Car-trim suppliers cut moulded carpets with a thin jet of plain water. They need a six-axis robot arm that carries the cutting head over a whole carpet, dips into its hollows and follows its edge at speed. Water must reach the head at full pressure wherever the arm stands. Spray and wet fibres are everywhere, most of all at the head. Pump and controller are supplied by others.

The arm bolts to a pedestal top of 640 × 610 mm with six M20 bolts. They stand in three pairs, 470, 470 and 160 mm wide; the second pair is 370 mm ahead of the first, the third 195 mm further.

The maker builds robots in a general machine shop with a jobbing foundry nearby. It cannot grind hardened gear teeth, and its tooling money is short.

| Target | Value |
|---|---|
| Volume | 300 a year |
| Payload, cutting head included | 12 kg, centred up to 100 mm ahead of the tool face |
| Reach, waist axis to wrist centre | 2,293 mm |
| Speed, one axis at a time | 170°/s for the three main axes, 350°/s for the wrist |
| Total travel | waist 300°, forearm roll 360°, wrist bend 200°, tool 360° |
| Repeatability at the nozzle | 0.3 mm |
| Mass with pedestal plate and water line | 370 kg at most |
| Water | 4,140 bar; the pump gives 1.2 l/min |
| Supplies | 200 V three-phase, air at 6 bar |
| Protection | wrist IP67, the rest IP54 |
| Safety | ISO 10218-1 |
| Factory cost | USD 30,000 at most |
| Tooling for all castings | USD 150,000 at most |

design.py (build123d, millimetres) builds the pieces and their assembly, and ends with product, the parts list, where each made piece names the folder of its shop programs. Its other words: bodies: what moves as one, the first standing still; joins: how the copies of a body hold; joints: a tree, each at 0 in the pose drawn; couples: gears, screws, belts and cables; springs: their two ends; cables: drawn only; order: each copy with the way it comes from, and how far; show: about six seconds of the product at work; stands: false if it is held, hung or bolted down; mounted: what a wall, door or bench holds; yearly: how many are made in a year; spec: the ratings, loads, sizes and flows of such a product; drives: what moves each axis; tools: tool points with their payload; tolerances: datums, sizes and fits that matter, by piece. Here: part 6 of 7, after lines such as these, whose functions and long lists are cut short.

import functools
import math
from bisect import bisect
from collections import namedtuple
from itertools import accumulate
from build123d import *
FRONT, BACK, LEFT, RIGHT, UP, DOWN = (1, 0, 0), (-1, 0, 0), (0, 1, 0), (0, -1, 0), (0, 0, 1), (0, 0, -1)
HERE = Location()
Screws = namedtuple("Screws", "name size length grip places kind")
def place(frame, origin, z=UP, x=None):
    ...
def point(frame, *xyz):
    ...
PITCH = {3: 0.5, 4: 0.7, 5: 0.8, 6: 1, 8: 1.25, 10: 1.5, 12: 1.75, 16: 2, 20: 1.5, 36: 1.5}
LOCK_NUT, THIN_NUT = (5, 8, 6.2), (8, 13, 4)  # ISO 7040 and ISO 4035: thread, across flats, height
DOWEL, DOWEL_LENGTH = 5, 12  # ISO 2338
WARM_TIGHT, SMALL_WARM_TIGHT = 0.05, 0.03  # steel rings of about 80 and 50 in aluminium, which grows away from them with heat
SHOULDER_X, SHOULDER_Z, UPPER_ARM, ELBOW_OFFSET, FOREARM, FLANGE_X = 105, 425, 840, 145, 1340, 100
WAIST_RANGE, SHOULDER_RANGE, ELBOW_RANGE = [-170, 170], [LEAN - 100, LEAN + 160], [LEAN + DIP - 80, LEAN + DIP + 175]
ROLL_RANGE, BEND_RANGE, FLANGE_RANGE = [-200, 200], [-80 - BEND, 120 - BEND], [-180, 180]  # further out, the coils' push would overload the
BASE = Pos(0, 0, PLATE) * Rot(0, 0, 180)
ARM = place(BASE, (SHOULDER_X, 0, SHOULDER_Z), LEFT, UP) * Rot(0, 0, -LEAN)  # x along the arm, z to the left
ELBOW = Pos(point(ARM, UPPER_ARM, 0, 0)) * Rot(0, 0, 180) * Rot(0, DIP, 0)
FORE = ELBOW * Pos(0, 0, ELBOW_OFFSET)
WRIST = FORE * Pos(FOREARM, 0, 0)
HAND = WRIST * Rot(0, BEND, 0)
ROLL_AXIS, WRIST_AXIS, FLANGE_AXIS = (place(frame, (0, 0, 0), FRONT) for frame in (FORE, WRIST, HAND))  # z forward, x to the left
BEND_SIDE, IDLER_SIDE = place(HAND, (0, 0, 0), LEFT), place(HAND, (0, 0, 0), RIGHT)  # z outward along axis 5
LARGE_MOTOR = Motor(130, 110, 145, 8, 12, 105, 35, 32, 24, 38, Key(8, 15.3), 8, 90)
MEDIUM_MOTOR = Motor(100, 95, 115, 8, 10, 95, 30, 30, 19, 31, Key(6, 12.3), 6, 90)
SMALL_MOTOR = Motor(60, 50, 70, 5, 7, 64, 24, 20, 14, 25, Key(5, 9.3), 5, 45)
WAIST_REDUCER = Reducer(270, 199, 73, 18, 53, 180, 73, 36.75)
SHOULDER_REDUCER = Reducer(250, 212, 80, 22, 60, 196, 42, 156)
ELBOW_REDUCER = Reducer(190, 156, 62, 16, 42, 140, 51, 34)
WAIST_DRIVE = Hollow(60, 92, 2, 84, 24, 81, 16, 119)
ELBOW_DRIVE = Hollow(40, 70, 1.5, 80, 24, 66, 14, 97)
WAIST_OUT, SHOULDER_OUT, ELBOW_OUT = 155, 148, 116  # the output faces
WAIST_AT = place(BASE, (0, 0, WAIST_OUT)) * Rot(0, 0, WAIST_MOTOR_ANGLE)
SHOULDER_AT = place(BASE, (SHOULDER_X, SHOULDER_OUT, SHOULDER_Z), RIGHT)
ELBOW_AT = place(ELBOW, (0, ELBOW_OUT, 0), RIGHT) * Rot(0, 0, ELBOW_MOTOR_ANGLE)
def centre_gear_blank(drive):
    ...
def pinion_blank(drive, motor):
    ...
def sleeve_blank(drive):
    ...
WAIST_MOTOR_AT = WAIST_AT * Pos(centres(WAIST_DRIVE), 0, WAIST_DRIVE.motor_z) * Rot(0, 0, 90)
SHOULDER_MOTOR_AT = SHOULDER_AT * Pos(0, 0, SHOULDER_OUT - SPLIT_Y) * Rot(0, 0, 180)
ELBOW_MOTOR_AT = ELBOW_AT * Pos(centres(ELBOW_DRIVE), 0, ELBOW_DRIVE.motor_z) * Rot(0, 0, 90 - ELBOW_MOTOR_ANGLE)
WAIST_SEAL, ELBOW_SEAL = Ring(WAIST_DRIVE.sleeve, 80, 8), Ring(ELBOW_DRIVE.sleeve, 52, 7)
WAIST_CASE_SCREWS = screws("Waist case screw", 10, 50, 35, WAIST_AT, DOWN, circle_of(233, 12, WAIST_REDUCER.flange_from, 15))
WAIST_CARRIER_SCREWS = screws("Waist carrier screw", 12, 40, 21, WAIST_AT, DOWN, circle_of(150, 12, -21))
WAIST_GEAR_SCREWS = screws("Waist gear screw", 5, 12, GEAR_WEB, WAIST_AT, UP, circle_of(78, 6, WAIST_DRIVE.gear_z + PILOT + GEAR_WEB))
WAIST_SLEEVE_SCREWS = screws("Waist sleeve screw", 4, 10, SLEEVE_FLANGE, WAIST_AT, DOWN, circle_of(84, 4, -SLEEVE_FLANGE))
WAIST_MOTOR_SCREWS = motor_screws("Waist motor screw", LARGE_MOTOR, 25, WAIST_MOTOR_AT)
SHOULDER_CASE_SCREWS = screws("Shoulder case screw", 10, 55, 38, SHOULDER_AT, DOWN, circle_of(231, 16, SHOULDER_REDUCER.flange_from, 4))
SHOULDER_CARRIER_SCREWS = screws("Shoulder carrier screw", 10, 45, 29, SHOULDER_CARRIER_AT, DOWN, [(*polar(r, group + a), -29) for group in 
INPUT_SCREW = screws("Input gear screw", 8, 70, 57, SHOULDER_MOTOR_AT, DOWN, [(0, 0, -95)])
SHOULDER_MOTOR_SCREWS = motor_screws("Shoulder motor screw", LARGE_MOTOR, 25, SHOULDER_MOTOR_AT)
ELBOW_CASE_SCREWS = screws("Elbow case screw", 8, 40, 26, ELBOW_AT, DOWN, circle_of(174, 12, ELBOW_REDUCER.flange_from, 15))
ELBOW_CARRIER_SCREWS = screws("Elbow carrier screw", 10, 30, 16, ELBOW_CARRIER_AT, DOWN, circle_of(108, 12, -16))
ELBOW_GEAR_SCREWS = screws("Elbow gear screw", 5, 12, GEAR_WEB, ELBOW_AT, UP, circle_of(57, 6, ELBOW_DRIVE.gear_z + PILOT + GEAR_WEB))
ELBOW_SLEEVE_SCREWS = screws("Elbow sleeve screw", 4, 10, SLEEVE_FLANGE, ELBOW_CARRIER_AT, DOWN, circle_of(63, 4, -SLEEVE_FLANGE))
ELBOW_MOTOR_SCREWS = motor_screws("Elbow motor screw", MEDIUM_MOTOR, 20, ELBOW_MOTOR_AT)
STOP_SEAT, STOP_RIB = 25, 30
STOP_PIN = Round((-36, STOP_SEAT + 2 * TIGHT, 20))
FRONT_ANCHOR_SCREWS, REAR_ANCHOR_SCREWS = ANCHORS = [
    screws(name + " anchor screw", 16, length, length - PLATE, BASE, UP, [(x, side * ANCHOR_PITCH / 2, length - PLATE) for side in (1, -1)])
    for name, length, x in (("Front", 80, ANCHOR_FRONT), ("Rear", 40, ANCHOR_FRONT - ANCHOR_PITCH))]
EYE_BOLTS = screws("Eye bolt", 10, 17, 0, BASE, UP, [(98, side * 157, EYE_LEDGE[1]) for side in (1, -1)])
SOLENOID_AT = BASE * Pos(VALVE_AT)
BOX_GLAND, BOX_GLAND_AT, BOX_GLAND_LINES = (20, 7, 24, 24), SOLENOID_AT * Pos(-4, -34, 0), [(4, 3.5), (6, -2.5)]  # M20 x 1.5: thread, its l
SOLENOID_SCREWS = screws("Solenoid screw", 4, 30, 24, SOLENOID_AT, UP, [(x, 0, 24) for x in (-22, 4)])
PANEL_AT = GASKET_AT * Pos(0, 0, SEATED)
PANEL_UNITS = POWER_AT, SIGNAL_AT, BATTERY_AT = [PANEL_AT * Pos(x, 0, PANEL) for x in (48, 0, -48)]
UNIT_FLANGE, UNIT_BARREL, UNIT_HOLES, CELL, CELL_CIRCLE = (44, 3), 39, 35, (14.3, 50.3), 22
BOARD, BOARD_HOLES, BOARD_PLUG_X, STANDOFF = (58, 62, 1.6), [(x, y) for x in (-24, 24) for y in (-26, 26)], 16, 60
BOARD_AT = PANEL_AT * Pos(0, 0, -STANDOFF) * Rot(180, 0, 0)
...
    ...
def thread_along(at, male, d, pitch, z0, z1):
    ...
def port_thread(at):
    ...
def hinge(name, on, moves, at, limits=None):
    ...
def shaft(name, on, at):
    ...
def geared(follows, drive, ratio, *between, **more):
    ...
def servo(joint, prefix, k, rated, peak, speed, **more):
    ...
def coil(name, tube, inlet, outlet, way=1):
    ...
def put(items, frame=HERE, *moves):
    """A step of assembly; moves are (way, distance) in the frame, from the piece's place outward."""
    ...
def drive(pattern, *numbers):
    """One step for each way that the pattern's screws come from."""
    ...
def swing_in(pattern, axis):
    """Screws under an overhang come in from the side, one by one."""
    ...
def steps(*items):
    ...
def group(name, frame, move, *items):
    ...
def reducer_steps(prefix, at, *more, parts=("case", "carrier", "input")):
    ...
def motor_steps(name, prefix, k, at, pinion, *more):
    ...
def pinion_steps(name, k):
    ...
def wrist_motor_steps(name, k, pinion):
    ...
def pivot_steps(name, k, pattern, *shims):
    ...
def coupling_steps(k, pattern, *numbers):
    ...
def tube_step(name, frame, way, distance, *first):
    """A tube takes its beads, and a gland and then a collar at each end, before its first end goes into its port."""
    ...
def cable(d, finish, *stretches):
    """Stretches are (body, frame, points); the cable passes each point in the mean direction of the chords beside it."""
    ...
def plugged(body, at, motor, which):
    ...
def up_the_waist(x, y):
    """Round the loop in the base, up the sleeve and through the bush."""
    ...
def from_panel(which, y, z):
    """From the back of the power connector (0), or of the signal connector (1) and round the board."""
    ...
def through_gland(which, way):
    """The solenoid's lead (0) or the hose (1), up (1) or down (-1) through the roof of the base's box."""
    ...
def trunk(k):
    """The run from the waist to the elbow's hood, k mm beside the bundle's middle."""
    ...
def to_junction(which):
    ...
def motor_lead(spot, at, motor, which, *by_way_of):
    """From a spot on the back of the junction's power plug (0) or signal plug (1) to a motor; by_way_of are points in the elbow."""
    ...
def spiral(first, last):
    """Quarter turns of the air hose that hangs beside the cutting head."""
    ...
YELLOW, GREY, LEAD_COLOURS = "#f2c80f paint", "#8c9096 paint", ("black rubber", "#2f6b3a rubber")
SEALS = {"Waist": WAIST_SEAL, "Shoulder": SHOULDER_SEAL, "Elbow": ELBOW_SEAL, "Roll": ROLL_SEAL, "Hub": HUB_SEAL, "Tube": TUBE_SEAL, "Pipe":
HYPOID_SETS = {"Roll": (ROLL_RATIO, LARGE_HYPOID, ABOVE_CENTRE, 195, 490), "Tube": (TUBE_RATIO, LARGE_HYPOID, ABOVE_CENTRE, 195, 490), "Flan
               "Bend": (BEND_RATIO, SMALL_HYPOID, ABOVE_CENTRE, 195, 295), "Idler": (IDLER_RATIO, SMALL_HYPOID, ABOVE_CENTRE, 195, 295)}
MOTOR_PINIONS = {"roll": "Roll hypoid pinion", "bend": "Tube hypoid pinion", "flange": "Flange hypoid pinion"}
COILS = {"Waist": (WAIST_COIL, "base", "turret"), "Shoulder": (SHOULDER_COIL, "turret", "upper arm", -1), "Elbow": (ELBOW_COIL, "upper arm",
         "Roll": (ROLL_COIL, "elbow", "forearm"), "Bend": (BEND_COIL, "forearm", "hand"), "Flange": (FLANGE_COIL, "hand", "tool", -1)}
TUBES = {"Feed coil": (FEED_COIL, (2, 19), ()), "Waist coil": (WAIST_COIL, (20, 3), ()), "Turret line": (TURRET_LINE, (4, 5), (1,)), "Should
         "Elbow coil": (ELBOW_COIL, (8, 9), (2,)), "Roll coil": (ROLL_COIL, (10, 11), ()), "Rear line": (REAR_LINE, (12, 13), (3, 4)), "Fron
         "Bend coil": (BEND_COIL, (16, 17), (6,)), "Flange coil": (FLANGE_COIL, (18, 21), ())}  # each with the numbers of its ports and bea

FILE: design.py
WET_SCREWS = [SOLENOID_SCREWS, POST_SCREWS, GUIDE_SCREWS, SPLICE_SCREWS, SPLICE_BRACKET_SCREWS, SHOULDER_RING_SCREWS, ELBOW_RING_SCREWS, SHOULDER_BRACKET_SCREWS, ELBOW_BRACKET_SCREWS, BAND_SCREWS, SHOE_SCREWS, ARM_POST_SCREW, INLET_SCREWS, TURRET_COUPLING_SCREWS,
              ARM_COUPLING_SCREWS, ELBOW_COUPLING_SCREWS, HAND_COUPLING_SCREWS, LINE_SCREWS, BAND_LINE_SCREWS, WRIST_COVER_SCREWS, COVER_TAIL_SCREWS, GUARD_SCREWS, NOSE_SCREWS, ADAPTER_SCREWS, STEM_SCREWS, VALVE_SCREWS]
# Seals, bushes, buffers, beads, rubber plugs, pins and the bought pinions' journals are sold with their interference, and drawn at their seats' size
PRESSED = [
    ("Base", "Waist stop pin"), ("Waist stop pin", "Waist buffer"), ("Deck collar", "Waist harness bush"), ("Turret", "Deck collar", "Waist seal", ("Blank plug", 1, 2), "Turret harness bush", ("Stop dowel", 1, 2)),
    ("Cable duct", "Shoulder sleeve"), ("Shoulder sleeve", "Sleeve liner"), ("Upper arm", "Shoulder bush", "Shoulder seal", ("Hole plug", 1, 2, 3, 4)),
    *[(("Pinion cartridge", k), ("Cartridge bearing outer ring", 2 * k - 1, 2 * k)) for k in (1, 2, 3)],
    *[(pinion, ("Cartridge bearing inner ring", 2 * k - 1, 2 * k)) for k, pinion in enumerate(MOTOR_PINIONS.values(), 1)],
    ("Elbow sleeve", "Elbow harness bush"), ("Elbow housing", "Elbow seal"), ("Roll cap", "Roll seal"),
    ("Rear cap", "Pipe bush", "Pipe seal", "Hub bearing outer ring"), ("Roll spindle", "Hub seal", ("Roll bearing inner ring", 1, 2), ("Bend bearing outer ring", 1, 2), "Dowel", "Diamond pin"),
    ("Flange hub", ("Hub bearing inner ring", 1, 2)), ("Wrist neck", "Neck bearing outer ring", ("Dowel", 2, 3), ("Diamond pin", 2, 3)), ("Outer tube gear", "Neck bearing inner ring", "Tube seal"),
    ("Inner tube gear", ("Hub bearing inner ring", 3)), ("Wrist fork", ("Hub bearing outer ring", 3), ("Pipe seal", 2), ("Pivot bearing outer ring", 1, 2), ("Pivot seal", 1, 2), ("Needle bearing cup", 1, 2)),
    ("Pinion holder", ("Pinion bearing outer ring", 1, 2)), (("Pinion holder", 2), ("Pinion bearing outer ring", 3, 4)),
    ("Bend hypoid pinion", ("Pinion bearing inner ring", 1, 2)), ("Idler hypoid pinion", ("Pinion bearing inner ring", 3, 4)),
    ("Trunnion", "Pivot bearing inner ring"), (("Trunnion", 2), ("Pivot bearing inner ring", 2)), ("Bevel pinion", ("Pivot bearing inner ring", 3), ("Spring pin", 3, 4)),
    ("Tilting housing", "Bevel seal", "Tail seal", ("Spring pin", 1, 2)),
    ("Nose cap", "Flange seal"), ("Tool flange", "Flange bearing inner ring", "Bevel ring", "Tool dowel"), ("Bevel ring", ("Cross pin", 1, 2)), ("Rear line", "Line ring")]

product = {
    "name": "Six-axis waterjet cutting robot arm",
    "yearly": 300,
    "pieces": {
        **made("cast iron", "#2e3136 paint", "Base", threads=threads([BOX_GLAND_HOLE])),
        **made("ductile iron", YELLOW, "Turret", "Upper arm"),
        **made("aluminium A356", YELLOW, "Turret hood", "Cable duct", "Elbow housing", "Elbow hood", "Forearm", "Wrist neck"),
        **made("aluminium A356", YELLOW, "Wrist fork", threads=threads([cut for cut in FORK_CUTS if cut.size == HOLDER_THREAD])),
        **made("aluminium A356", "black paint", "Tilting housing"),
        **made("case-hardening steel 16MnCr5", "steel", "Waist gear", "Waist pinion", "Elbow gear", "Elbow pinion", "Bevel pinion", "Bevel ring"),
        **made("alloy steel 42CrMo4", "steel", "Outer tube gear", "Inner tube gear", "Spur gear"),
        **made("alloy steel 42CrMo4", "nickel steel", "Roll spindle", "Flange hub", "Trunnion", "Tool flange"),
        **made("alloy steel 42CrMo4", "nickel steel", "Bend hub", threads=[thread(True, BEND_BEARING.bore, HUB_NUT_PITCH, HUB_NUT_Z - 1, HUB_NUT_Z + HUB_NUT_WIDTH + 1)]),
        **made("steel C45", "steel", "Hub nut", threads=[thread(False, BEND_BEARING.bore, HUB_NUT_PITCH, 0, HUB_NUT_WIDTH)]),
        **made("steel C45", "nickel steel", "Outer drive tube", "Inner drive tube", "Waist sleeve", "Elbow sleeve"),
        **made("steel C45", "steel", "Pinion cartridge"),
        **made("steel C45", "steel", "Pinion holder", threads=[thread(True, HOLDER_THREAD, PITCH[HOLDER_THREAD], 0, HOLDER_THREAD_LENGTH)]),
        **made("alloy steel 42CrMo4", "blackened steel", "Waist stop pin"),
        **made("structural steel S355", YELLOW, "Stop dog"),
        **made("stainless steel 420", "stainless steel", "Pipe end"),
        **made("phosphor bronze", "bronze", "Pipe bush", "Shoulder bush", "Thrust washer"),
        **made("PA12", "white plastic", "Harness trough"),
        **made("aluminium 6061-T6", YELLOW, "Roll cap", "Rear cap"),
        **made("aluminium 6061-T6", "black paint", "Nose cap", "Coil hub"),
        **made("aluminium 6061-T6", "aluminium", "Guide pipe", "Band clamp", "Line post", "Post shoe", "Arm post"),
        **made("mild steel S235", "#b9bcc0 paint", "Mounting plate"),
        **made("steel DC01", "#2e3136 paint", "Connector panel", "Harness junction"),
        **made("steel DC01", YELLOW, "Side cover", "Duct cover", "Arm cover", "Elbow cover", "Wrist cover"),
        **made("rubber NBR", "black rubber", "Panel gasket", "Side gasket", "Duct gasket", "Arm gasket", "Elbow gasket", "Hood gasket", "Wrist gasket"),
        **made("FR4", "green plastic", "Backup board"),
        **made("aluminium 5052-H32", GREY, "Shoulder bracket", "Elbow bracket", "Guard ring", "Wrist guard"),
        **made("acetal (POM)", "black plastic", "Coil guide"),
        **made("stainless steel 304", "stainless steel", "Coil post", "Splice bracket", "Head adapter", "Head stem", "Deck collar", "Shoulder sleeve", "Small shim", "Large shim", "Preload shim", "Bearing retainer"),

        # The water tubes are cold-drawn high-pressure stock for 4140 bar, with a yield of 690 MPa, three times that of annealed 316
        **{name: made("stainless steel 316", "stainless steel", name, threads=[thread_along(end.location, True, TUBE, TUBE_PITCH, CONE_LENGTH, TUBE_THREAD) for end in tube_ends(tube)])[name]
           for name, (tube, *_) in TUBES.items()},
        # The nozzle tube takes the full pressure anew at every pierce: it is aged to H1025 (yield 1000 MPa at least) and autofrettaged
        **made("stainless steel 17-4PH", "stainless steel", "Nozzle tube", threads=[thread(True, NOZZLE_THREAD, NOZZLE_PITCH, z + way * NOZZLE_CONE, z + way * NOZZLE_THREAD_LENGTH) for z, way in ((NOZZLE_START, 1), (NOZZLE_END, -1))]),
        **made("stainless steel 316", "stainless steel", "Nozzle nut", threads=[thread(False, NOZZLE_THREAD, NOZZLE_PITCH, NUT_MOUTH, NUT_FLOOR - 2 * NOZZLE_PITCH)]),
        **motor_parts("Main", LARGE_MOTOR, "AC servo motor 200 V 2.5 kW, 10 N m, 5000 rpm, with 24 V brake 12 N m and absolute encoder, IP67", (5200, 2700, 1500, 200)),
        **motor_parts("Elbow", MEDIUM_MOTOR, "AC servo motor 200 V 1.4 kW, 4.8 N m, 5000 rpm, with 24 V brake 8 N m and absolute encoder, IP67", (2700, 1450, 750, 120)),
        **motor_parts("Wrist", SMALL_MOTOR, "AC servo motor 200 V 400 W, 1.3 N m, 5000 rpm, with 24 V brake 1.5 N m and absolute encoder, IP67", (620, 380, 190, 40)),
        # The reducers come with flanges made to the arm maker's sizes
        **reducer_parts("Waist", WAIST_REDUCER, "hollow cycloidal reducer size 100, 36.75:1, 980 N m, with main bearings", (9800, 8700, 1000), WAIST_CARRIER_HOLES, WAIST_INPUT_HOLES),
        **reducer_parts("Shoulder", SHOULDER_REDUCER, "cycloidal reducer size 160, 156:1, 1570 N m, with main bearings", (6900, 13000, 400), SHOULDER_CARRIER_HOLES, []),
        **reducer_parts("Elbow", ELBOW_REDUCER, "hollow cycloidal reducer size 50, 34:1, 490 N m, with main bearings", (3400, 4700, 500), ELBOW_CARRIER_HOLES, ELBOW_INPUT_HOLES),
        **{f"{name} hypoid {part}": bought(f"hypoid reducer gear set {ratio}:1, wheel {size.outer}, {hand} by {size.offset}, lapped as a pair", "steel", "steel", g,
                                           threads=[thread(True, PINION_TAIL, 1, 1 - SPUR_LENGTH, -SPUR_LENGTH - TAIL_THREAD) if size is SMALL_HYPOID
                                                    else thread(True, PINION_LOCK_NUT.bore, 1.5, LOCK_NUT_Z - 1, MOTOR_PINION.outside[-1])] * (part == "pinion"))
           for name, (ratio, size, hand, *grams) in HYPOID_SETS.items() for part, g in zip(("pinion", "wheel"), grams)},
        **bearing_parts("Roll", ROLL_BEARING, "angular contact ball bearing 71920 AC, of a matched pair with light preload,", 800),
        **bearing_parts("Bend", BEND_BEARING, "angular contact ball bearing 71814 AC, of a matched pair with light preload,", 130),
        **bearing_parts("Cartridge", CARTRIDGE_BEARING, "angular contact ball bearing 7005 AC,", 75),
        **bearing_parts("Hub", INNER_BEARING, "four-point thin section bearing with contact seals", 80),
        **bearing_parts("Neck", OUTER_BEARING, "four-point thin section bearing with contact seals", 92),
        **bearing_parts("Pivot", PIVOT_BEARING, "four-point thin section bearing", 30),
        **bearing_parts("Flange", FLANGE_BEARING, "crossed roller bearing", 90),
        **bearing_parts("Pinion", PINION_BEARING, "angular contact ball bearing 7200 B,", 30),
        **{"Needle bearing " + part: bought("drawn cup needle bearing HK1816, 18 x 24 x 16", "steel", material, g)
           for part, material, g in (("cup", "case-hardened sheet steel", 9.9), ("needles", "bearing steel 100Cr6 needles in a steel cage", 8.1))},
        **{name + " snap ring": bought(f"snap ring (circlip) for a bore of {size.outer}", "steel", "spring steel", 13) for name, size in (("Hub", INNER_BEARING), ("Neck", OUTER_BEARING))},
        "Spindle snap ring": bought(f"bevelled snap ring (circlip) for a bore of {BEND_BEARING.outer}, which takes up end play", "steel", "spring steel", 15),
        "Hub circlip": bought("shaft snap ring (circlip) SW 60 without lugs, section 2.3 x 1.5, groove 58.5 x 1.6", "steel", "spring steel", 5),
        "Spring pin": bought("slotted spring pin ISO 8752 5 x 40, heavy duty, 17.54 kN", "blackened steel", "spring steel", 3.7),
        "Pinion lock nut": bought("bearing lock nut DIN 981 KM5", "steel", "steel", 28, threads=[thread(False, PINION_LOCK_NUT.bore, 1.5, 0, PINION_LOCK_NUT.width)]),
        **{name + " seal": bought(f"radial shaft seal {s.bore} x {s.outer} x {s.width}", "black rubber", "rubber NBR", round((s.outer ** 2 - s.bore ** 2) * s.width / 1000)) for name, s in SEALS.items()},
        # Every screw and the pinion nuts are set with medium thread locker, which also seals the threads that open into a grease room
        **{p.name: bought("screw plug M8 with captive sealing ring", "blackened steel", "steel", 7, threads=[thread(True, p.size, PITCH[p.size], 0, -p.length)]) if p.kind == "plug"
           else {"bought": f"{p.kind} M{p.size}x{p.length}"} for p in list(globals().values()) if isinstance(p, Screws)},
        **{p.name: {"bought": f"{p.kind} M{p.size}x{p.length} A2", "finish": "stainless steel", "material": "stainless steel 304"} for p in WET_SCREWS},
        "Lock nut": {"bought": f"ISO7040 M{LOCK_NUT[0]}", "finish": "stainless steel", "material": "stainless steel 304"},
        "Pinion nut": {"bought": f"ISO4035 M{THIN_NUT[0]}x1"},
        "Earth terminal": bought("crimp ring terminal M5, 2.5 mm2", "zinc steel", "copper", 1),
        **{name + " harness bush": bought("split multi-cable grommet", "black rubber", "rubber EPDM", g) for name, g in (("Waist", 42), ("Turret", 14), ("Elbow", 4))},
        "Sleeve liner": bought("push-in cable bushing with round lips, bore 38, for a hole of 41", "black plastic", "PA6", 7),
        "Hole plug": bought("barbed push-in hole plug 6.8", "#f2c80f plastic", "HDPE", 0.2),
        "Eye bolt": bought("eye bolt DIN 580 M10", "zinc steel", "steel", 110, threads=[thread(True, 10, PITCH[10], 0, -EYE_BOLTS.length)]),
        "Dowel": {"bought": f"ISO2338 {DOWEL}x{DOWEL_LENGTH}"},
        "Stop dowel": {"bought": "ISO2338 {}x{}".format(*STOP_DOWEL)},
        "Cross pin": {"bought": "ISO2338 {}x{} A2".format(*CROSS_PIN), "finish": "stainless steel", "material": "stainless steel 304"},
        "Diamond pin": bought(f"diamond locating pin {DOWEL} x {DOWEL_LENGTH}, hardened and ground", "steel", "bearing steel 100Cr6", 2),
        "Tool dowel": bought(f"diamond locating pin {TOOL_DOWEL[0]} x {TOOL_DOWEL[1]}, hardened and ground", "steel", "bearing steel 100Cr6", 1),
        "Backup cell": {"bought": "CELL AA"},
        "Waist buffer": bought("polyurethane buffer sleeve 25 x 31 x 18, 90 Shore A", "black plastic", "TPU", 6),
        "Arm buffer": bought("bonded buffer bush 16.5 x 34 x 40, polyurethane on a steel sleeve", "black plastic", "steel", 140),
        "Box gland": bought("brass cable gland M20 x 1.5, IP68, with an O-ring and a sealing insert for two lines of 4 and 6", "nickel steel", "brass", 50,
                            threads=[thread(True, BOX_GLAND[0], PITCH[BOX_GLAND[0]], 0, -BOX_GLAND[1])]),
        "Blank plug": bought("oval blanking plug 36 x 12", "black rubber", "rubber EPDM", 6),
        "Elbow cover plug": bought("blind grommet for a hole of 10", "black rubber", "rubber EPDM", 1),
        "Standoff": bought("spacer M3 x 60, female-female, 5.5 across flats", "brass", "brass", 12, threads=[thread(False, 3, PITCH[3], z, z + 8) for z in (-8, -STANDOFF)]),
        "Power connector": bought("keyed flange receptacle, size 24, 24 poles, 500 V, twelve of 33 A and twelve of 13 A", "aluminium", "aluminium", 110),
        "Signal connector": bought("keyed flange receptacle, size 24, 61 poles, 50 V 5 A", "aluminium", "aluminium", 100),
        "Battery holder": bought("sealed panel holder for four AA cells, 6 V", "black plastic", "ABS", 40, threads=[thread(True, UNIT_BARREL, 1.5, 4, 12)]),
        "Battery cap": bought("screw cap of the cell holder", "black plastic", "ABS", 8, threads=[thread(False, UNIT_BARREL, 1.5, 4, 12)]),
        "Solenoid valve": bought("3/2 solenoid valve 24 V 2 W, normally closed with spring return, with filter regulator, 6 bar", "aluminium", "aluminium", 240),
        "Power plug": bought("keyed cable plug with bayonet ring and backshell clamp, size 24, 24 poles, 500 V, twelve of 33 A and twelve of 13 A", "aluminium", "aluminium", 130),
        "Signal plug": bought("keyed cable plug with bayonet ring and backshell clamp, size 24, 61 poles, 50 V 5 A", "aluminium", "aluminium", 120),
        "Coupling": bought("high-pressure coupling block 1/4 inch, two ports F250C, 4140 bar", "stainless steel", "stainless steel 316", 160,
                           threads=[port_thread(INLET.inverse() * at) for at in PORTS[:2]]),
        "Corner coupling": bought("high-pressure elbow block 1/4 inch, two ports F250C at 90 degrees, 4140 bar", "stainless steel", "stainless steel 316", 225,
                                  threads=[port_thread(place(HERE, CORNER_PORT, LEFT)), port_thread(place(HERE, (0, 0, COUPLING_AXIS), FRONT))]),
        "Gland collet": bought("anti-vibration gland 9/16-18 UNF, with a collet clamp for 1/4 inch tube", "#c0281e paint", "stainless steel 316", 22, threads=[thread(True, GLAND_THREAD, GLAND_PITCH, *GLAND[:2])]),
        "Tube collar": bought("high-pressure collar 1/4-28 UNF left-hand", "stainless steel", "stainless steel 316", 3, threads=[thread(False, TUBE, TUBE_PITCH, *COLLAR.inside[::2])]),
        "Line bead": bought("buffer bead 16 for 1/4 inch tube", "#c0281e rubber", "TPU", 2),
        "Line ring": bought("buffer ring 22 for 1/4 inch tube", "black rubber", "TPU", 3),
        "Cutting valve": bought("waterjet on/off valve body, 4140 bar", "stainless steel", "stainless steel 316", 360,
                                threads=[thread(True, 24, 1.5, -55, -45), thread(False, NOZZLE_THREAD, NOZZLE_PITCH, NOZZLE_SEAT, VALVE_BODY[2] / 2), port_thread(VALVE_FRAME.inverse() * VALVE_PORT)]),
        "Valve actuator": bought("pneumatic valve actuator, 6 bar, normally closed", "black paint", "aluminium", 300, threads=[thread(False, 24, 1.5, -55, -45)]),
        "Orifice": bought("sapphire orifice 0.18 in a mount with a 60 degree seat", "stainless steel", "stainless steel 316", 3),
    },
    "bodies": {
        "base": copies("Base"),
        "turret": copies(
            "Turret", "Waist reducer case", "Waist O-ring", "Waist seal", WAIST_CASE_SCREWS, *housed("Main", 1, 2), WAIST_MOTOR_SCREWS, SHOULDER_MOTOR_SCREWS, WAIST_PLUGS, "Stop dog", ("Stop dowel", 1, 2), STOP_DOG_SCREWS,
            "Turret hood", TURRET_HOOD_SCREWS, "Side cover", SIDE_COVER_SCREWS, ("Blank plug", 1, 2), "Cable duct", DUCT_SCREWS, "Duct cover", DUCT_COVER_SCREWS, "Shoulder reducer case", "Shoulder O-ring",
            SHOULDER_CASE_SCREWS, "Arm buffer", SHOULDER_STOP_SCREW, "Shoulder bracket", SHOULDER_BRACKET_SCREWS, "Coil hub", "Guard ring", SHOULDER_RING_SCREWS, *fittings(2, 3), TURRET_COUPLING_SCREWS,
            "Turret line", "Line bead", "Turret harness bush", "Deck collar", "Waist harness bush", SHOULDER_DRAIN, "Side gasket", "Duct gasket", "Shoulder sleeve", "Sleeve liner"),
        "upper arm": copies(
            "Upper arm", "Shoulder reducer carrier", SHOULDER_CARRIER_SCREWS, SHOULDER_PLUGS, "Arm cover", ARM_COVER_SCREWS, "Elbow cover", ELBOW_COVER_SCREWS, "Elbow reducer carrier", ELBOW_CARRIER_SCREWS,
            "Elbow sleeve", ELBOW_SLEEVE_SCREWS, "Elbow harness bush", ("Hole plug", 1, 2, 3, 4), "Post shoe", SHOE_SCREWS, ARM_POST_SCREW, "Arm post", *fittings(4), ARM_COUPLING_SCREWS, "Shoulder coil", "Elbow coil",
            ("Line bead", 2, 7), "Elbow cover plug", "Shoulder seal", "Shoulder bush", "Harness trough", "Arm gasket", "Elbow gasket"),
        "elbow": copies(
            "Elbow housing", "Elbow reducer case", "Elbow O-ring", "Elbow seal", ELBOW_CASE_SCREWS, *housed("Elbow", 1), ELBOW_MOTOR_SCREWS, *housed("Wrist", 1, 2, 3), WRIST_MOTOR_SCREWS, ("Arm buffer", 2),
            ELBOW_STOP_SCREW, GEAR_CASE_PLUG, ELBOW_PLUGS, "Harness junction", JUNCTION_SCREWS, "Elbow hood", ELBOW_HOOD_SCREWS, ("Roll bearing outer ring", 1, 2), "Roll cap", "Roll seal", ROLL_CAP_SCREWS, "Rear cap",
            REAR_CAP_SCREWS, "Pipe seal", "Hub bearing outer ring", "Elbow bracket", ELBOW_BRACKET_SCREWS, ("Coil hub", 2), ("Guard ring", 2), ELBOW_RING_SCREWS, *fittings(5), ELBOW_COUPLING_SCREWS, "Roll coil",
            "Hood gasket", ("Pinion cartridge", 1, 2, 3), ("Cartridge bearing outer ring", *range(1, 7)), "Pipe bush", "Hub snap ring", GEAR_CASE_DRAIN,
            ("Power connector", 2), ("Signal connector", 2), TRUNK_CONNECTOR_SCREWS, "Power plug", "Signal plug"),
        "forearm": copies(
            "Forearm", "Roll spindle", "Roll hypoid wheel", ROLL_WHEEL_SCREWS, ("Roll bearing inner ring", 1, 2), ("Dowel", 1, 2, 3), ("Diamond pin", 1, 2, 3), ROOT_SCREWS, "Wrist neck", NECK_SCREWS, "Neck bearing outer ring",
            "Wrist fork", FORK_SCREWS, ("Hub bearing outer ring", 3), ("Pipe seal", 2), ("Pinion holder", 1, 2), HOLDER_SET_SCREWS, ("Pinion bearing outer ring", 1, 2, 3, 4), ("Pivot bearing outer ring", 1, 2),
            RETAINER_SCREWS, ("Pivot seal", 1, 2), "Guide pipe", ("Wrist gasket", 1, 2), ("Wrist cover", 1, 2), WRIST_COVER_SCREWS, COVER_TAIL_SCREWS, "Wrist guard", GUARD_SCREWS, ("Band clamp", 1, 2, 3, 4), BAND_SCREWS,
            ("Line post", 1, 2, 3), *fittings(6, 7, 8), LINE_SCREWS, BAND_LINE_SCREWS, "Rear line", "Front line", "Bend coil", ("Line bead", 3, 4, 5, 6), "Line ring", "Large shim", "Preload shim", "Hub seal", ("Pipe end", 1, 2),
            "Neck snap ring", ("Bend bearing outer ring", 1, 2), "Spindle snap ring", NECK_PLUGS, FORK_PLUGS, ("Needle bearing cup", 1, 2), ("Bearing retainer", 1, 2)),
        "hand": copies(
            "Tilting housing", "Trunnion", "Pivot bearing inner ring", "Bend hypoid wheel", BEND_WHEEL_SCREWS, ("Pivot bearing outer ring", 3), "Flange bearing outer ring", "Tail seal", "Nose cap", "Flange seal",
            NOSE_SCREWS, *fittings(9), HAND_COUPLING_SCREWS, "Small shim", ("Spring pin", 1, 2), "Bevel seal", HAND_PLUGS),
        "tool": copies(
            "Tool flange", "Bevel ring", ("Cross pin", 1, 2), "Flange bearing inner ring", "Tool dowel", "Head adapter", ADAPTER_SCREWS, "Head stem", STEM_SCREWS, "Cutting valve", "Valve actuator", VALVE_SCREWS, "Nozzle tube",
            "Orifice", "Nozzle nut", "Flange coil", ("Gland collet", len(PORTS)), ("Tube collar", len(PORTS) - 1)),
        "waist input": copies("Waist reducer input", "Waist gear", WAIST_GEAR_SCREWS),
        "waist rotor": copies("Main motor rotor", "Waist pinion", "Gear set screw"),
        "shoulder rotor": copies(("Main motor rotor", 2), "Shoulder reducer input", INPUT_SCREW),
        "elbow input": copies("Elbow reducer input", "Elbow gear", ELBOW_GEAR_SCREWS),
        "elbow rotor": copies("Elbow motor rotor", "Elbow pinion", ("Gear set screw", 2)),
        "roll rotor": copies("Wrist motor rotor", "Roll hypoid pinion", "Pinion lock nut", ("Cartridge bearing inner ring", 1, 2)),
        "bend rotor": copies(("Wrist motor rotor", 2), "Tube hypoid pinion", ("Pinion lock nut", 2), ("Cartridge bearing inner ring", 3, 4)),
        "flange rotor": copies(("Wrist motor rotor", 3), "Flange hypoid pinion", ("Pinion lock nut", 3), ("Cartridge bearing inner ring", 5, 6)),
        "outer tube": copies("Outer drive tube", "Bend hub", "Tube hypoid wheel", BEND_HUB_SCREWS, ("Hub bearing outer ring", 2), "Outer tube gear", "Neck bearing inner ring", ("Large shim", 2),
                             ("Bend bearing inner ring", 1, 2), "Hub nut", "Tube seal"),
        "inner tube": copies("Inner drive tube", "Flange hub", "Flange hypoid wheel", FLANGE_HUB_SCREWS, ("Hub bearing inner ring", 1, 2, 3), "Inner tube gear", "Thrust washer", ("Large shim", 3), "Hub circlip"),
        "bend pinion": copies("Bend hypoid pinion", "Spur gear", "Pinion nut", ("Gear set screw", 3), ("Pinion bearing inner ring", 1, 2), "Needle bearing needles"),
        "idler pinion": copies("Idler hypoid pinion", ("Spur gear", 2), ("Pinion nut", 2), ("Gear set screw", 4), ("Pinion bearing inner ring", 3, 4), ("Needle bearing needles", 2)),
        "idler": copies("Bevel pinion", ("Trunnion", 2), ("Small shim", 2, 3), ("Spring pin", 3, 4), "Idler hypoid wheel", IDLER_WHEEL_SCREWS, ("Pivot bearing inner ring", 2, 3)),
    },
    # Liquid flange sealant closes the metal faces of the grease rooms, at motors, cartridges, carriers, sleeves, caps and fork; it is not drawn
    "joins": [
        *[[*pair, "glue"] for pair in (("Pipe end-1", "Guide pipe-1"), ("Pipe end-2", "Guide pipe-1"), ("Pipe end-2", "Wrist fork-1"))],  # retaining compound
        *[[f"{name} drive tube-1", f"{name} tube gear-1", "glue"] for name in ("Outer", "Inner")],  # retaining compound
        ["Harness trough-1", "Upper arm-1", "glue"],  # gap-filling polyurethane adhesive
        ["Spindle snap ring-1", "Roll spindle-1", "snap"], ["Hub circlip-1", "Flange hub-1", "snap"],
        *[[f"{name} plug-1", f"{name} connector-2", "clamp"] for name in ("Power", "Signal")],  # by the bayonet ring
        ["Hub snap ring-1", "Rear cap-1", "snap"], ["Neck snap ring-1", "Wrist neck-1", "snap"], ["Elbow cover plug-1", "Elbow cover-1", "snap"],
        *[[inner, copies(seat)[0], "press"] for seat, *parts in PRESSED for inner in copies(*parts)],
        *[[*copies(name, ("Gland collet", k)), "clamp"] for name in ("Feed coil", "Turret line", "Rear line", "Front line") for k in TUBES[name][1]],
        *[[*copies(("Line bead", k), name), "press"] for name, (*_, beads) in TUBES.items() for k in beads],
        *[[band, "Wrist neck-1", "clamp"] for band in copies(("Band clamp", 1, 2, 3, 4))],
    ],

    # Within these ranges the controller's interference zones keep the arm off its pedestal and the waist coil, which the upper arm reaches when it dips far forward
    "joints": [
        hinge("waist", "base", "turret", WAIST_AT, WAIST_RANGE),
        hinge("shoulder", "turret", "upper arm", ARM * Pos(0, 0, SHOULDER_OUT), SHOULDER_RANGE),
        hinge("elbow", "upper arm", "elbow", ELBOW_AT, ELBOW_RANGE),
        hinge("roll", "elbow", "forearm", ROLL_BEARINGS_AT[1], ROLL_RANGE),
        hinge("bend", "forearm", "hand", BEND_SIDE, BEND_RANGE),
        hinge("flange", "hand", "tool", FLANGE_BEARING_AT, FLANGE_RANGE),
        shaft("waist input", "turret", WAIST_AT), shaft("waist rotor", "turret", WAIST_MOTOR_AT), shaft("shoulder rotor", "turret", SHOULDER_MOTOR_AT),
        shaft("elbow input", "elbow", ELBOW_AT), shaft("elbow rotor", "elbow", ELBOW_MOTOR_AT),
        *[shaft(name + " rotor", "elbow", at) for name, at in zip(("roll", "bend", "flange"), WRIST_MOTORS_AT)],
        shaft("outer tube", "forearm", OUTER_BEARING_AT), shaft("inner tube", "forearm", TUBE_BEARINGS_AT[2]),
        shaft("bend pinion", "forearm", HOLDERS_AT[0]), shaft("idler pinion", "forearm", HOLDERS_AT[1]), shaft("idler", "hand", PIVOT_BEARINGS_AT[2]),
    ],
    # The roll also turns both drive tubes, and the bend the idler; the controller adds these shares to the motors' turns, and the ratios leave them out
    "couples": [
        geared("waist input", "waist", WAIST_REDUCER.ratio, "Waist reducer input", "Waist reducer carrier", unit=True),
        geared("waist rotor", "waist input", -WAIST_DRIVE.wheel / WAIST_DRIVE.pinion, "Waist pinion", "Waist gear"),
        geared("shoulder rotor", "shoulder", -SHOULDER_REDUCER.ratio, "Shoulder reducer input", "Shoulder reducer carrier", unit=True),
        geared("elbow input", "elbow", ELBOW_REDUCER.ratio, "Elbow reducer input", "Elbow reducer carrier", unit=True),
        geared("elbow rotor", "elbow input", -ELBOW_DRIVE.wheel / ELBOW_DRIVE.pinion, "Elbow pinion", "Elbow gear"),
        geared("roll rotor", "roll", -ROLL_RATIO, "Roll hypoid pinion", "Roll hypoid wheel", unit=True),
        geared("bend pinion", "bend", BEND_RATIO, "Bend hypoid pinion", "Bend hypoid wheel", unit=True),
        geared("outer tube", "bend pinion", -SPUR_TEETH / TUBE_TEETH, "Outer tube gear", "Spur gear"),
        geared("bend rotor", "outer tube", TUBE_RATIO, "Tube hypoid pinion", "Tube hypoid wheel", unit=True),
        geared("idler", "flange", -BEVEL_RING_TEETH / BEVEL_PINION_TEETH, "Bevel pinion", "Bevel ring"),
        geared("idler pinion", "idler", IDLER_RATIO, "Idler hypoid pinion", "Idler hypoid wheel", unit=True),
        geared("inner tube", "idler pinion", -SPUR_TEETH / TUBE_TEETH, "Inner tube gear", ("Spur gear", 2)),
        geared("flange rotor", "inner tube", TUBE_RATIO, "Flange hypoid pinion", "Flange hypoid wheel", unit=True),
    ],
    "drives": [
        servo("waist", "Main", 1, 850, 2200, 210), servo("shoulder", "Main", 2, 1370, 3300, 190), servo("elbow", "Elbow", 1, 480, 1200, 260),
        servo("roll", "Wrist", 1, 40, 90, 420), servo("bend", "Wrist", 2, 40, 90, 450, **{"with": "roll"}), servo("flange", "Wrist", 3, 20, 45, 720, **{"with": "bend"}),
    ],
    "tools": [{"on": "Tool flange-1", "at": xyz(point(HAND, FLANGE_X, 0, 0)), "payload_kg": 12}],
    # Each coil is a water tube that twists with its joint. Both ends are screwed and clamped into couplings, and it is listed with the body of one end
    "springs": [coil(name, *ends) for name, ends in COILS.items()],
    # The controller's cabinet holds the breaker and fuses, the six servo amplifiers, the brake outputs, the jet's output and the stop circuit; its cables end at the base's two connectors.
    # The stop buttons and the cell's gate work a two-channel stop relay. It cuts the amplifiers, the brakes and the jet's solenoid, and by two further contacts stops the pump
    # and drops the pump's normally open dump valve, which empties the 4140 bar line. Nothing starts again before a reset.
    # 200 V three-phase, power connector: waist and shoulder motors, 13 A and 32 A peak, by their own 12 mm leads with cores of 2.5 mm2. The others by the 14 mm trunk and the junction:
    # elbow motor, 7 A and 18 A peak, cores of 1 mm2 and a 9 mm lead; three wrist motors, 2.8 A and 8 A peak, cores of 0.5 mm2 and 7 mm leads. All are fine-stranded robot cable, made for torsion.
    # 24 V 4 A, power connector: the six brakes, from one pair of poles by a pair of cores in each motor's lead.
    # Earth, power connector: a 3 mm lead each to the studs of panel and base, and a core in each motor's lead, which bonds turret and elbow through the motors' frames.
    # The base connector's large poles take the three large motors, the brakes and earth; the junction's take the elbow motor, the brakes and earth, and nine small ones the wrist motors.
    # 5 V 2 A, signal connector: waist and shoulder encoders by their own 6 mm leads; the other four by the 8 mm trunk, the junction and 4 mm leads.
    # 24 V 0.1 A, signal connector: the solenoid valve that opens the jet, by its 4 mm lead. Its output lies in series with a contact of each of the stop relay's two channels;
    # without current the valve's spring vents the actuator, whose own spring shuts the cutting valve.
    # 6 V 1 mA, four AA cells: through the backup board to the signal connector, and in each encoder's lead to its turn counter.
    "cables": [
        cable(MAIN_LEAD, LEAD_COLOURS[0], from_panel(0, -8, 50), *up_the_waist(*WAIST_LINES[0][1:]), ("turret", BASE, [(-13, -6, 305), (-4, -4, 355), (-16, -11, 388)]), plugged("turret", WAIST_MOTOR_AT, LARGE_MOTOR, 0)),
        cable(6, LEAD_COLOURS[1], from_panel(1, 4, 64), *up_the_waist(*WAIST_LINES[1][1:]), ("turret", BASE, [(0, -2, 305), (8, 4, 385), (-20, -14, 426)]), plugged("turret", WAIST_MOTOR_AT, LARGE_MOTOR, 1)),
        cable(MAIN_LEAD, LEAD_COLOURS[0], from_panel(0, 6, 50), *up_the_waist(*WAIST_LINES[2][1:]), ("turret", BASE, [(13, -6, 296), (34, -28, 324), (94, -72, 330)]), plugged("turret", SHOULDER_MOTOR_AT, LARGE_MOTOR, 0)),
        cable(6, LEAD_COLOURS[1], from_panel(1, 12, 60), *up_the_waist(*WAIST_LINES[3][1:]), ("turret", BASE, [(0, -18, 296), (20, -44, 324), (92, -106, 342)]), plugged("turret", SHOULDER_MOTOR_AT, LARGE_MOTOR, 1)),
        cable(POWER_LINE[0], LEAD_COLOURS[0], from_panel(0, -1, 63), *trunk(POWER_LINE[1]), to_junction(0)),
        cable(SIGNAL_LINE[0], LEAD_COLOURS[1], from_panel(1, 6, 52), *trunk(SIGNAL_LINE[1]), to_junction(1)),
        motor_lead((-2, -6), ELBOW_MOTOR_AT, MEDIUM_MOTOR, 0, (-25, -187, 5), (-5, -158, -14), (-4, -120, -6), (5, -99, -2)),
        motor_lead((7, 0), WRIST_MOTORS_AT[0], SMALL_MOTOR, 0, (-10, -190, 42), (55, -190, 72), (74, -190, 125)),
        motor_lead((2, 7), WRIST_MOTORS_AT[1], SMALL_MOTOR, 0, (-42, -188, 66)),
        motor_lead((-7, 4), WRIST_MOTORS_AT[2], SMALL_MOTOR, 0, (-58, -188, 65), (-64, -190, 125)),
        motor_lead((3, -3), ELBOW_MOTOR_AT, MEDIUM_MOTOR, 1, (-16, -176, -34), (10, -150, -22), (18, -127, -5)),
        motor_lead((3, 3), WRIST_MOTORS_AT[0], SMALL_MOTOR, 1, (-30, -208, -5), (55, -212, 72), (72, -212, 125)),
        motor_lead((-3, 3), WRIST_MOTORS_AT[1], SMALL_MOTOR, 1, (-44, -208, 0), (-35, -212, 55)),
        motor_lead((-3, -3), WRIST_MOTORS_AT[2], SMALL_MOTOR, 1, (-54, -208, -5), (-58, -212, 65), (-62, -212, 125)),
        cable(3, "#c0281e rubber", ("base", BATTERY_AT, [(0, 0, 10 - CELL[1]), (0, 0, -75)]), ("base", BOARD_AT, [(-32, 0, 32), (-BOARD_PLUG_X, 0, 18), (-BOARD_PLUG_X, 0, BOARD[2])])),
        cable(3, "#c0281e rubber", ("base", BOARD_AT, [(BOARD_PLUG_X, 0, BOARD[2]), (BOARD_PLUG_X, 0, 18), (10, 22, 28), (0, 40, 4), (-4, 26, -24)]), ("base", SIGNAL_AT, [(-6, -10, -24), (-6, -10, -18)])),
        cable(3, "#8fbf2f rubber", ("base", POWER_AT, [(12, 5, -18), (12, 5, -28), (17, 9, -38), (22, 12, -28), (20, 15, -12)]), ("base", TERMINALS_AT[0], [TERMINAL_MOUTH])),
        cable(3, "#8fbf2f rubber", ("base", POWER_AT, [(0, -15, -18), (-2, -19, -30), (-22, -42, -44)]), ("base", TERMINALS_AT[1], [TERMINAL_MOUTH])),
        cable(4, "black rubber", ("base", SIGNAL_AT, [(-4, 10, -18), (-4, 10, -26), (8, 2, -40), (32, -18, -42)]), through_gland(0, 1),
              ("base", SOLENOID_AT, [(12, -38, 42), (24, -38, 28), (25, -24, 16), (25, -12, 15)])),
        cable(6, "#f0501e plastic", ("base", SOLENOID_AT, [(-9, 8, 24), (-9, 8, 32), (-8, -13, 53)]), through_gland(1, -1), ("base", BASE, [(-187, 46, 82), (-150, 50, 78)]), *trunk(AIR_LINE[1]),
              ("elbow", ELBOW, [(-2, -50, 20), (-6, -100, 45), (-30, -122, 85), (-66, -124, 112), (-77, -114, ELBOW_OFFSET - 8), AIR_HOLE]),
              ("elbow", FORE, [(AIR_HOLE[0], WING_Y + WING, 0), (CAP_HOLE_X + 0.5, -50, 0), (CAP_HOLE_X, -26, 0), (-82, -7, 0), (-58, 0, 0), (0, 0, 0), (150, 0, 0)]),
              ("forearm", WRIST, [(-700, 0, 0), (-260, 0, 0), (-125, 0, 0), (-80, -12, 40), (-30, -50, 78)]),
              ("hand", HAND, spiral(0, 32)), ("tool", HAND, spiral(32, 49)), ("tool", VALVE_FRAME, [(0, -8, -140), (0, 0, -118), (0, 0, -108)])),
    ],
    # The harness is drawn in with its bushes on it; they go in alone here
    # The fork is warmed for the bearings that come into it on their gear or trunnion; grease keeps the thrust washer on its hub until the neck shuts it in
    "order": steps(
        put("Mounting plate"),
        group("foot", BASE, (UP, 100),
              put("Turret"), put("Deck collar", BASE, (DOWN, 100)), put("Waist seal", BASE, (DOWN, 80)),
              reducer_steps("Waist", WAIST_AT, put("Waist gear", BASE, (UP, 40)), WAIST_GEAR_SCREWS), WAIST_CASE_SCREWS,
              group("base", BASE, (DOWN, 100), put("Base"), put("Waist stop pin", BASE, (UP, 50)), put("Waist buffer", BASE, (UP, 50)), EYE_BOLTS, put("Box gland", BASE, (UP, 60)),
                    put("Solenoid valve", BASE, (UP, 100)), SOLENOID_SCREWS, put(("Earth terminal", 2), BASE, (DOWN, 130)), BASE_EARTH_SCREW),
              WAIST_CARRIER_SCREWS, put("Waist sleeve", BASE, (DOWN, 300)), WAIST_SLEEVE_SCREWS, put("Waist harness bush", BASE, (UP, 40))),
        put(FRONT_ANCHOR_SCREWS, BASE, (UP, 120), (FRONT, 200)), *[put((REAR_ANCHOR_SCREWS.name, k), BASE, (UP, 45), (way, 200)) for k, way in ((1, LEFT), (2, RIGHT))],
        put("Panel gasket", BASE, (BACK, 200)),
        group("panel", BASE, (BACK, 260),
              put("Connector panel"), put(["Power connector", "Signal connector", "Battery holder"], PANEL_AT, (UP, 60)), UNIT_SCREWS,
              PANEL_EARTH_SCREW, put("Earth terminal", PANEL_AT, (DOWN, 40)), put(("Lock nut", 9), PANEL_AT, (DOWN, 40)),
              put(("Standoff", 1, 2, 3, 4), PANEL_AT, (DOWN, 60)), STANDOFF_SCREWS, put("Backup board", PANEL_AT, (DOWN, 30)), BOARD_SCREWS),
        PANEL_SCREWS, put(("Backup cell", 1, 2, 3, 4), BASE, (BACK, 220)), put("Battery cap", BASE, (BACK, 200)),
        put("Stop dog", BASE, (FRONT, 100)), STOP_DOG_SCREWS, put(("Stop dowel", 1, 2), BASE, (FRONT, 50)), WAIST_PLUGS, SHOULDER_DRAIN, put("Turret harness bush", BASE, (LEFT, 80)),
        motor_steps("waist motor", "Main", 1, WAIST_MOTOR_AT, "Waist pinion", drive(GEAR_SET_SCREWS, 1)), WAIST_MOTOR_SCREWS,
        reducer_steps("Shoulder", SHOULDER_AT, parts=("case", "carrier")), SHOULDER_CASE_SCREWS, put("Arm buffer", BASE, (LEFT, 150)), SHOULDER_STOP_SCREW,
        motor_steps("shoulder motor", "Main", 2, SHOULDER_MOTOR_AT, "Shoulder reducer input", INPUT_SCREW), SHOULDER_MOTOR_SCREWS,
        put("Turret hood", BASE, (RIGHT, 330)), TURRET_HOOD_SCREWS, put("Side gasket", BASE, (LEFT, 160)), put(["Side cover", ("Blank plug", 1, 2)], BASE, (LEFT, 160)), SIDE_COVER_SCREWS,
        put("Shoulder bracket", BASE, (RIGHT, 300)), SHOULDER_BRACKET_SCREWS,
        put(("Coil post", 1, 2, 3, 4, 5), BASE, (UP, 600)), POST_SCREWS,
        put("Splice bracket", POSTS_AT[1], (RIGHT, 40)), SPLICE_BRACKET_SCREWS,
        coupling_steps(1, INLET_SCREWS), put("Gland collet", PORTS[0], (UP, 15)), tube_step("Feed coil", BASE, UP, 500), coupling_steps(10, SPLICE_SCREWS),
        tube_step("Waist coil", BASE, UP, 500), coupling_steps(2, TURRET_COUPLING_SCREWS, 1, 2),
        *[[put(("Coil guide", k + 1), at, (DOWN, HEEL[1] + 1), (FRONT, 120)), *drive(GUIDE_SCREWS, 2 * k + 1, 2 * k + 2), put(("Lock nut", 2 * k + 1, 2 * k + 2), at, (RIGHT, 15))] for k, at in enumerate(COMBS_AT)],
        tube_step("Turret line", BASE, RIGHT, 220), coupling_steps(3, TURRET_COUPLING_SCREWS, 3, 4),
        put("Upper arm", BASE, (LEFT, 250)), SHOULDER_CARRIER_SCREWS, SHOULDER_PLUGS, put(("Hole plug", 1, 2), ARM, (UP, 20)), put(("Hole plug", 3, 4), ARM, (DOWN, 20)),
        put("Harness trough", ARM, (FRONT, (ARM.inverse() * ARM_GASKET_AT).position.X - sum(TROUGH_X) / 2), (UP, 100)), put("Shoulder bush", ARM, (UP, 20)), put("Shoulder seal", ARM, (UP, 20)),
        {"group": "duct", "steps": [put("Cable duct"), put("Shoulder sleeve", BASE, (RIGHT, 20)), put("Sleeve liner", BASE, (LEFT, 70))]},
        put("@duct", BASE, (LEFT, 40), (UP, 100), (LEFT, 120)), put(DUCT_SCREWS, BASE, (LEFT, 60)),
        *[put(name, BASE, (LEFT, 20), (UP, 100), (LEFT, 120)) for name in ("Duct gasket", "Duct cover")], DUCT_COVER_SCREWS,
        group("elbow", ELBOW, (RIGHT, 300),
              put("Elbow housing"), put("Elbow seal", ELBOW, (LEFT, 100)),
              reducer_steps("Elbow", ELBOW_AT, put("Elbow gear", ELBOW, (RIGHT, 40)), ELBOW_GEAR_SCREWS), ELBOW_CASE_SCREWS,
              motor_steps("elbow motor", "Elbow", 1, ELBOW_MOTOR_AT, "Elbow pinion", drive(GEAR_SET_SCREWS, 2)), ELBOW_MOTOR_SCREWS,
              group("roll spindle", FORE, (FRONT, 100),
                    put("Roll spindle"), *[put(part, FORE, (FRONT, 90)) for part in (rings("Bend", 1), rings("Bend", 2), "Spindle snap ring")],
                    group("roll cap", FORE, (BACK, 80), put("Roll cap"), put("Roll seal", FORE, (FRONT, 20))),
                    put("Preload shim", FORE, (BACK, 60)), put(rings("Roll", 2), FORE, (BACK, 60)), put(rings("Roll", 1), FORE, (BACK, 40)), put("Large shim", FORE, (BACK, 20)),
                    put("Roll hypoid wheel", FORE, (BACK, 20)), ROLL_WHEEL_SCREWS),
              ROLL_CAP_SCREWS,
              group("hubs", FORE, (BACK, 220),
                    put("Flange hub"), put(("Large shim", 3), FORE, (FRONT, 60)), put("Flange hypoid wheel", FORE, (FRONT, 60)), FLANGE_HUB_SCREWS,
                    put(rings("Hub", 2), FORE, (FRONT, 20)), put("Hub circlip", FORE, (FRONT, 20)),
                    group("bend hub", FORE, (FRONT, 30), put("Bend hub"), put(("Large shim", 2), FORE, (FRONT, 130)), put("Tube hypoid wheel", FORE, (FRONT, 130)), BEND_HUB_SCREWS),
                    group("rear cap", FORE, (BACK, 40), put("Rear cap"), *[put(part, FORE, (FRONT, 40)) for part in ("Pipe bush", "Pipe seal", rings("Hub", 1), "Hub snap ring")])),
              REAR_CAP_SCREWS, GEAR_CASE_DRAIN, put("Hub nut", FORE, (FRONT, 70)), put("Hub seal", FORE, (FRONT, 70)),
              *[wrist_motor_steps(name, k, pinion) for k, (name, pinion) in enumerate(MOTOR_PINIONS.items(), 1)],
              group("junction", ELBOW, (RIGHT, 200), put("Harness junction"), put([("Power connector", 2), ("Signal connector", 2)], ELBOW, (RIGHT, 40)), TRUNK_CONNECTOR_SCREWS),
              JUNCTION_SCREWS, put(["Power plug", "Signal plug"], ELBOW, (RIGHT, 40)), GEAR_CASE_PLUG, ELBOW_PLUGS, put(("Arm buffer", 2), ELBOW, (LEFT, 30)), ELBOW_STOP_SCREW),
        ELBOW_CARRIER_SCREWS, put("Elbow sleeve", ELBOW, (LEFT, 220)), ELBOW_SLEEVE_SCREWS, put("Elbow harness bush", ELBOW, (LEFT, 130)),
        put(["Arm gasket", "Elbow gasket"], ARM, (UP, 100)), put(["Arm cover", "Elbow cover"], ARM, (UP, 100)), ARM_COVER_SCREWS, ELBOW_COVER_SCREWS, put("Elbow cover plug", ARM, (UP, 20)),
        put("Hood gasket", ELBOW, (RIGHT, 170)), put("Elbow hood", ELBOW, (RIGHT, 170)), ELBOW_HOOD_SCREWS, put("Elbow bracket", ELBOW, (RIGHT, 300)), ELBOW_BRACKET_SCREWS,
        put("Dowel", FORE, (FRONT, 20)), put("Diamond pin", FORE, (FRONT, 20)), put("Forearm", FORE, (FRONT, 50)), ROOT_SCREWS,
        group("arm post", ARM, (DOWN, 40), put("Post shoe"), put("Arm post", ARM, (DOWN, 20)), ARM_POST_SCREW), SHOE_SCREWS,
        tube_step("Shoulder coil", BASE, RIGHT, 220), coupling_steps(4, ARM_COUPLING_SCREWS), tube_step("Elbow coil", BASE, RIGHT, 200), coupling_steps(5, ELBOW_COUPLING_SCREWS),
        put(("Coil hub", 1, 2), BASE, (RIGHT, 220)), put(("Guard ring", 1, 2), BASE, (RIGHT, 150)), SHOULDER_RING_SCREWS, ELBOW_RING_SCREWS,
        tube_step("Roll coil", FORE, FRONT, 820),
        group("neck", FORE, (FRONT, 830), put("Wrist neck"), *[put((pin, k), FORE, (way, 20)) for k, way in ((2, BACK), (3, FRONT)) for pin in ("Dowel", "Diamond pin")],
              put(rings("Neck"), FORE, (FRONT, 50)), put("Neck snap ring", FORE, (FRONT, 50)), put("Outer tube gear", FORE, (FRONT, 60)), put("Tube seal", FORE, (FRONT, 30)),
              put("Outer drive tube", FORE, (BACK, 280))),
        swing_in(NECK_SCREWS, ROLL_AXIS),

        group("wrist", FORE, (FRONT, 1300),
              put("Wrist fork"), put(("Pipe seal", 2), FORE, (BACK, 30)), group("inner tube gear", FORE, (BACK, 30), put("Inner tube gear"), put(rings("Hub", 3), FORE, (FRONT, 30))),
              put("Thrust washer", FORE, (BACK, 30)),
              pinion_steps("Bend", 1), pinion_steps("Idler", 2), HOLDER_SET_SCREWS, *[put(("Pivot seal", k), WRIST, (way, 10), (FRONT, 90)) for k, way in ((1, RIGHT), (2, LEFT))],
              group("hand", FORE, (FRONT, 130),
                    put("Tilting housing"), put("Tail seal", HAND, (BACK, 20)),
                    group("flange", HAND, (FRONT, 130),
                          put("Tool flange"), group("nose cap", HAND, (BACK, 140), put("Nose cap"), put("Flange seal", HAND, (FRONT, 20))),
                          put(rings("Flange"), HAND, (BACK, 130)), put("Bevel ring", HAND, (BACK, 120)), *[put(("Cross pin", k), at, (UP, 20)) for k, at in enumerate(CROSS_PINS_AT, 1)],
                          put("Tool dowel", HAND, (FRONT, 20))),
                    NOSE_SCREWS, HAND_PLUGS,
                    group("idler", HAND, (RIGHT, 40), put("Bevel pinion"), put(rings("Pivot", 3), HAND, (RIGHT, 20))), put("Bevel seal", HAND, (RIGHT, 20))),
              pivot_steps("Bend", 1, BEND_WHEEL_SCREWS), pivot_steps("Idler", 2, IDLER_WHEEL_SCREWS, 3),
              group("pipe", FORE, (BACK, 80), put("Guide pipe"), put("Pipe end", FORE, (BACK, 20)), put(("Pipe end", 2), FORE, (FRONT, 20))), put("Inner drive tube", FORE, (BACK, 1300))),
        swing_in(FORK_SCREWS, ROLL_AXIS), FORK_PLUGS, NECK_PLUGS,
        *[put((name, k), FORE, (way, 30)) for k, way in ((1, LEFT), (2, RIGHT)) for name in ("Wrist gasket", "Wrist cover")], WRIST_COVER_SCREWS, COVER_TAIL_SCREWS,
        put(("Band clamp", 1, 3), FORE, (UP, 80)), put(("Band clamp", 2, 4), FORE, (DOWN, 80)), BAND_SCREWS, put(("Line post", 1, 2, 3), FORE, (LEFT, 80)),
        coupling_steps(6, LINE_SCREWS, 1, 2), tube_step("Rear line", FORE, UP, 50, "Line ring"), coupling_steps(7, LINE_SCREWS, 3, 4), tube_step("Front line", FORE, UP, 50),
        coupling_steps(8, BAND_LINE_SCREWS), tube_step("Bend coil", FORE, LEFT, 150), coupling_steps(9, HAND_COUPLING_SCREWS), put("Wrist guard", FORE, (LEFT, 80)), GUARD_SCREWS,
        group("stem", HAND, (FRONT, 40), put("Head adapter"), put("Head stem", HAND, (FRONT, 20)), STEM_SCREWS), ADAPTER_SCREWS,
        tube_step("Flange coil", HAND, FRONT, 320),
        group("cutting head", VALVE_FRAME, (BACK, 80), put("Cutting valve"), put("Valve actuator", VALVE_FRAME, (DOWN, 30)), *[put(name, VALVE_FRAME, (UP, 30)) for name in ("Nozzle tube", "Orifice", "Nozzle nut")]),
        VALVE_SCREWS),
    "show": [
        {"move": {"waist": -85, "shoulder": 42, "elbow": 62, "roll": 0, "bend": -35, "flange": 0}, "seconds": 1.2},
        {"move": {"waist": -50, "shoulder": 62, "elbow": 85, "roll": 35, "bend": -20, "flange": -50}, "seconds": 0.9},
        {"move": {"waist": 0, "shoulder": 48, "elbow": 58, "roll": 0, "bend": -50, "flange": 0}, "seconds": 0.9},
        {"move": {"waist": 50, "shoulder": 62, "elbow": 85, "roll": -35, "bend": -20, "flange": 50}, "seconds": 0.9},
        {"move": {"waist": 90, "shoulder": 42, "elbow": 62, "roll": 0, "bend": -35, "flange": 0}, "seconds": 0.9},
        {"move": {"waist": 0, "shoulder": 0, "elbow": 0, "roll": 0, "bend": 0, "flange": 0}, "seconds": 1.2},
    ],
    "tolerances": {
        **{name: held_close(bored(cuts)) for name, cuts in (("Base", BASE_CUTS + BASE_HOLES), ("Turret", TURRET_CUTS), ("Cable duct", DUCT_CUTS), ("Tilting housing", HOUSING_CUTS), ("Stop dog", STOP_DOG_HOLES))},
        "Upper arm": held_close(bored(ARM_CUTS, 0.1, UP, "Sleeve bush", "Sleeve seal"), datums=[(HUB_RELIEF / 2 + 5, 0, SHOULDER_OUT), (SHOULDER_REDUCER.carrier / 2, 0, SHOULDER_OUT - 1)]),
        "Elbow housing": held_close(bored(ELBOW_CUTS, CARTRIDGE_ZONE, RIGHT, "Pinion cartridge pilot"), faces_held(BARREL_BAND, *[(x, 0, ELBOW_OFFSET + ROLL_BEARING.outer / 2 - 2) for x in (ROLL_BACK, BARREL_REAR)])),
        "Forearm": held_close(bored(FOREARM_HOLES), faces_held(0.06, (ROOT_X, 0, 54), (NECK_X, 0, 37)), datums=[(ROOT_X, 0, 54)]),
        "Wrist neck": held_close(bored(NECK_CUTS, MESH_ZONE, FRONT, "Tube bearing", "Dowel"), datums=[(FORK_X, 0, GEAR_BOX[1] / 2 - 2), (NECK_BEARING_X + 2, 0, (OUTER_BEARING.outer - WARM_TIGHT) / 2)]),
        "Wrist fork": held_close(bored(FORK_CUTS, MESH_ZONE, BACK, "Tube bearing", "Pinion holder pilot", "Needle bearing", "Dowel"),
                                 datums=[(FORK_X, 0, GEAR_BOX[1] / 2 - 2), (FORK_X + 4, 0, (INNER_BEARING.outer - WARM_TIGHT) / 2)]),
        "Waist gear": held_close(banded(centre_gear_blank(WAIST_DRIVE), H7=[WAIST_DRIVE.head])), "Elbow gear": held_close(banded(centre_gear_blank(ELBOW_DRIVE), H7=[ELBOW_DRIVE.head])),
        "Waist pinion": held_close(banded(pinion_blank(WAIST_DRIVE, LARGE_MOTOR), H7=[LARGE_MOTOR.shaft])),
        "Elbow pinion": held_close(banded(pinion_blank(ELBOW_DRIVE, MEDIUM_MOTOR), H7=[MEDIUM_MOTOR.shaft])),
        "Waist sleeve": held_close(banded(sleeve_blank(WAIST_DRIVE), h9=[WAIST_SEAL.bore])), "Elbow sleeve": held_close(banded(sleeve_blank(ELBOW_DRIVE), h9=[ELBOW_SEAL.bore])),
        "Waist stop pin": held_close(banded(STOP_PIN, h6=[STOP_SEAT])), "Deck collar": held_close(banded(DECK_COLLAR, h6=[COLLAR_SEAT])),
        "Shoulder sleeve": held_close(banded(SHOULDER_SLEEVE, h6=[SHOULDER_SEAL.bore], H9=[SLEEVE_LINER.outside[1]])),
        "Shoulder bush": held_close(banded(SHOULDER_BUSH, h6=[SHOULDER_BUSH_SEAT], H8=[SHOULDER_SEAL.bore])),
        "Pinion cartridge": held_close(banded(PINION_CARTRIDGE, h6=[CARTRIDGE_SEAT], H6=[CARTRIDGE_BEARING.outer], H7=[SMALL_MOTOR.pilot])),
        "Roll cap": held_close(banded(ROLL_CAP, h7=[ROLL_BEARING.outer], H8=[ROLL_SEAL.outer])),
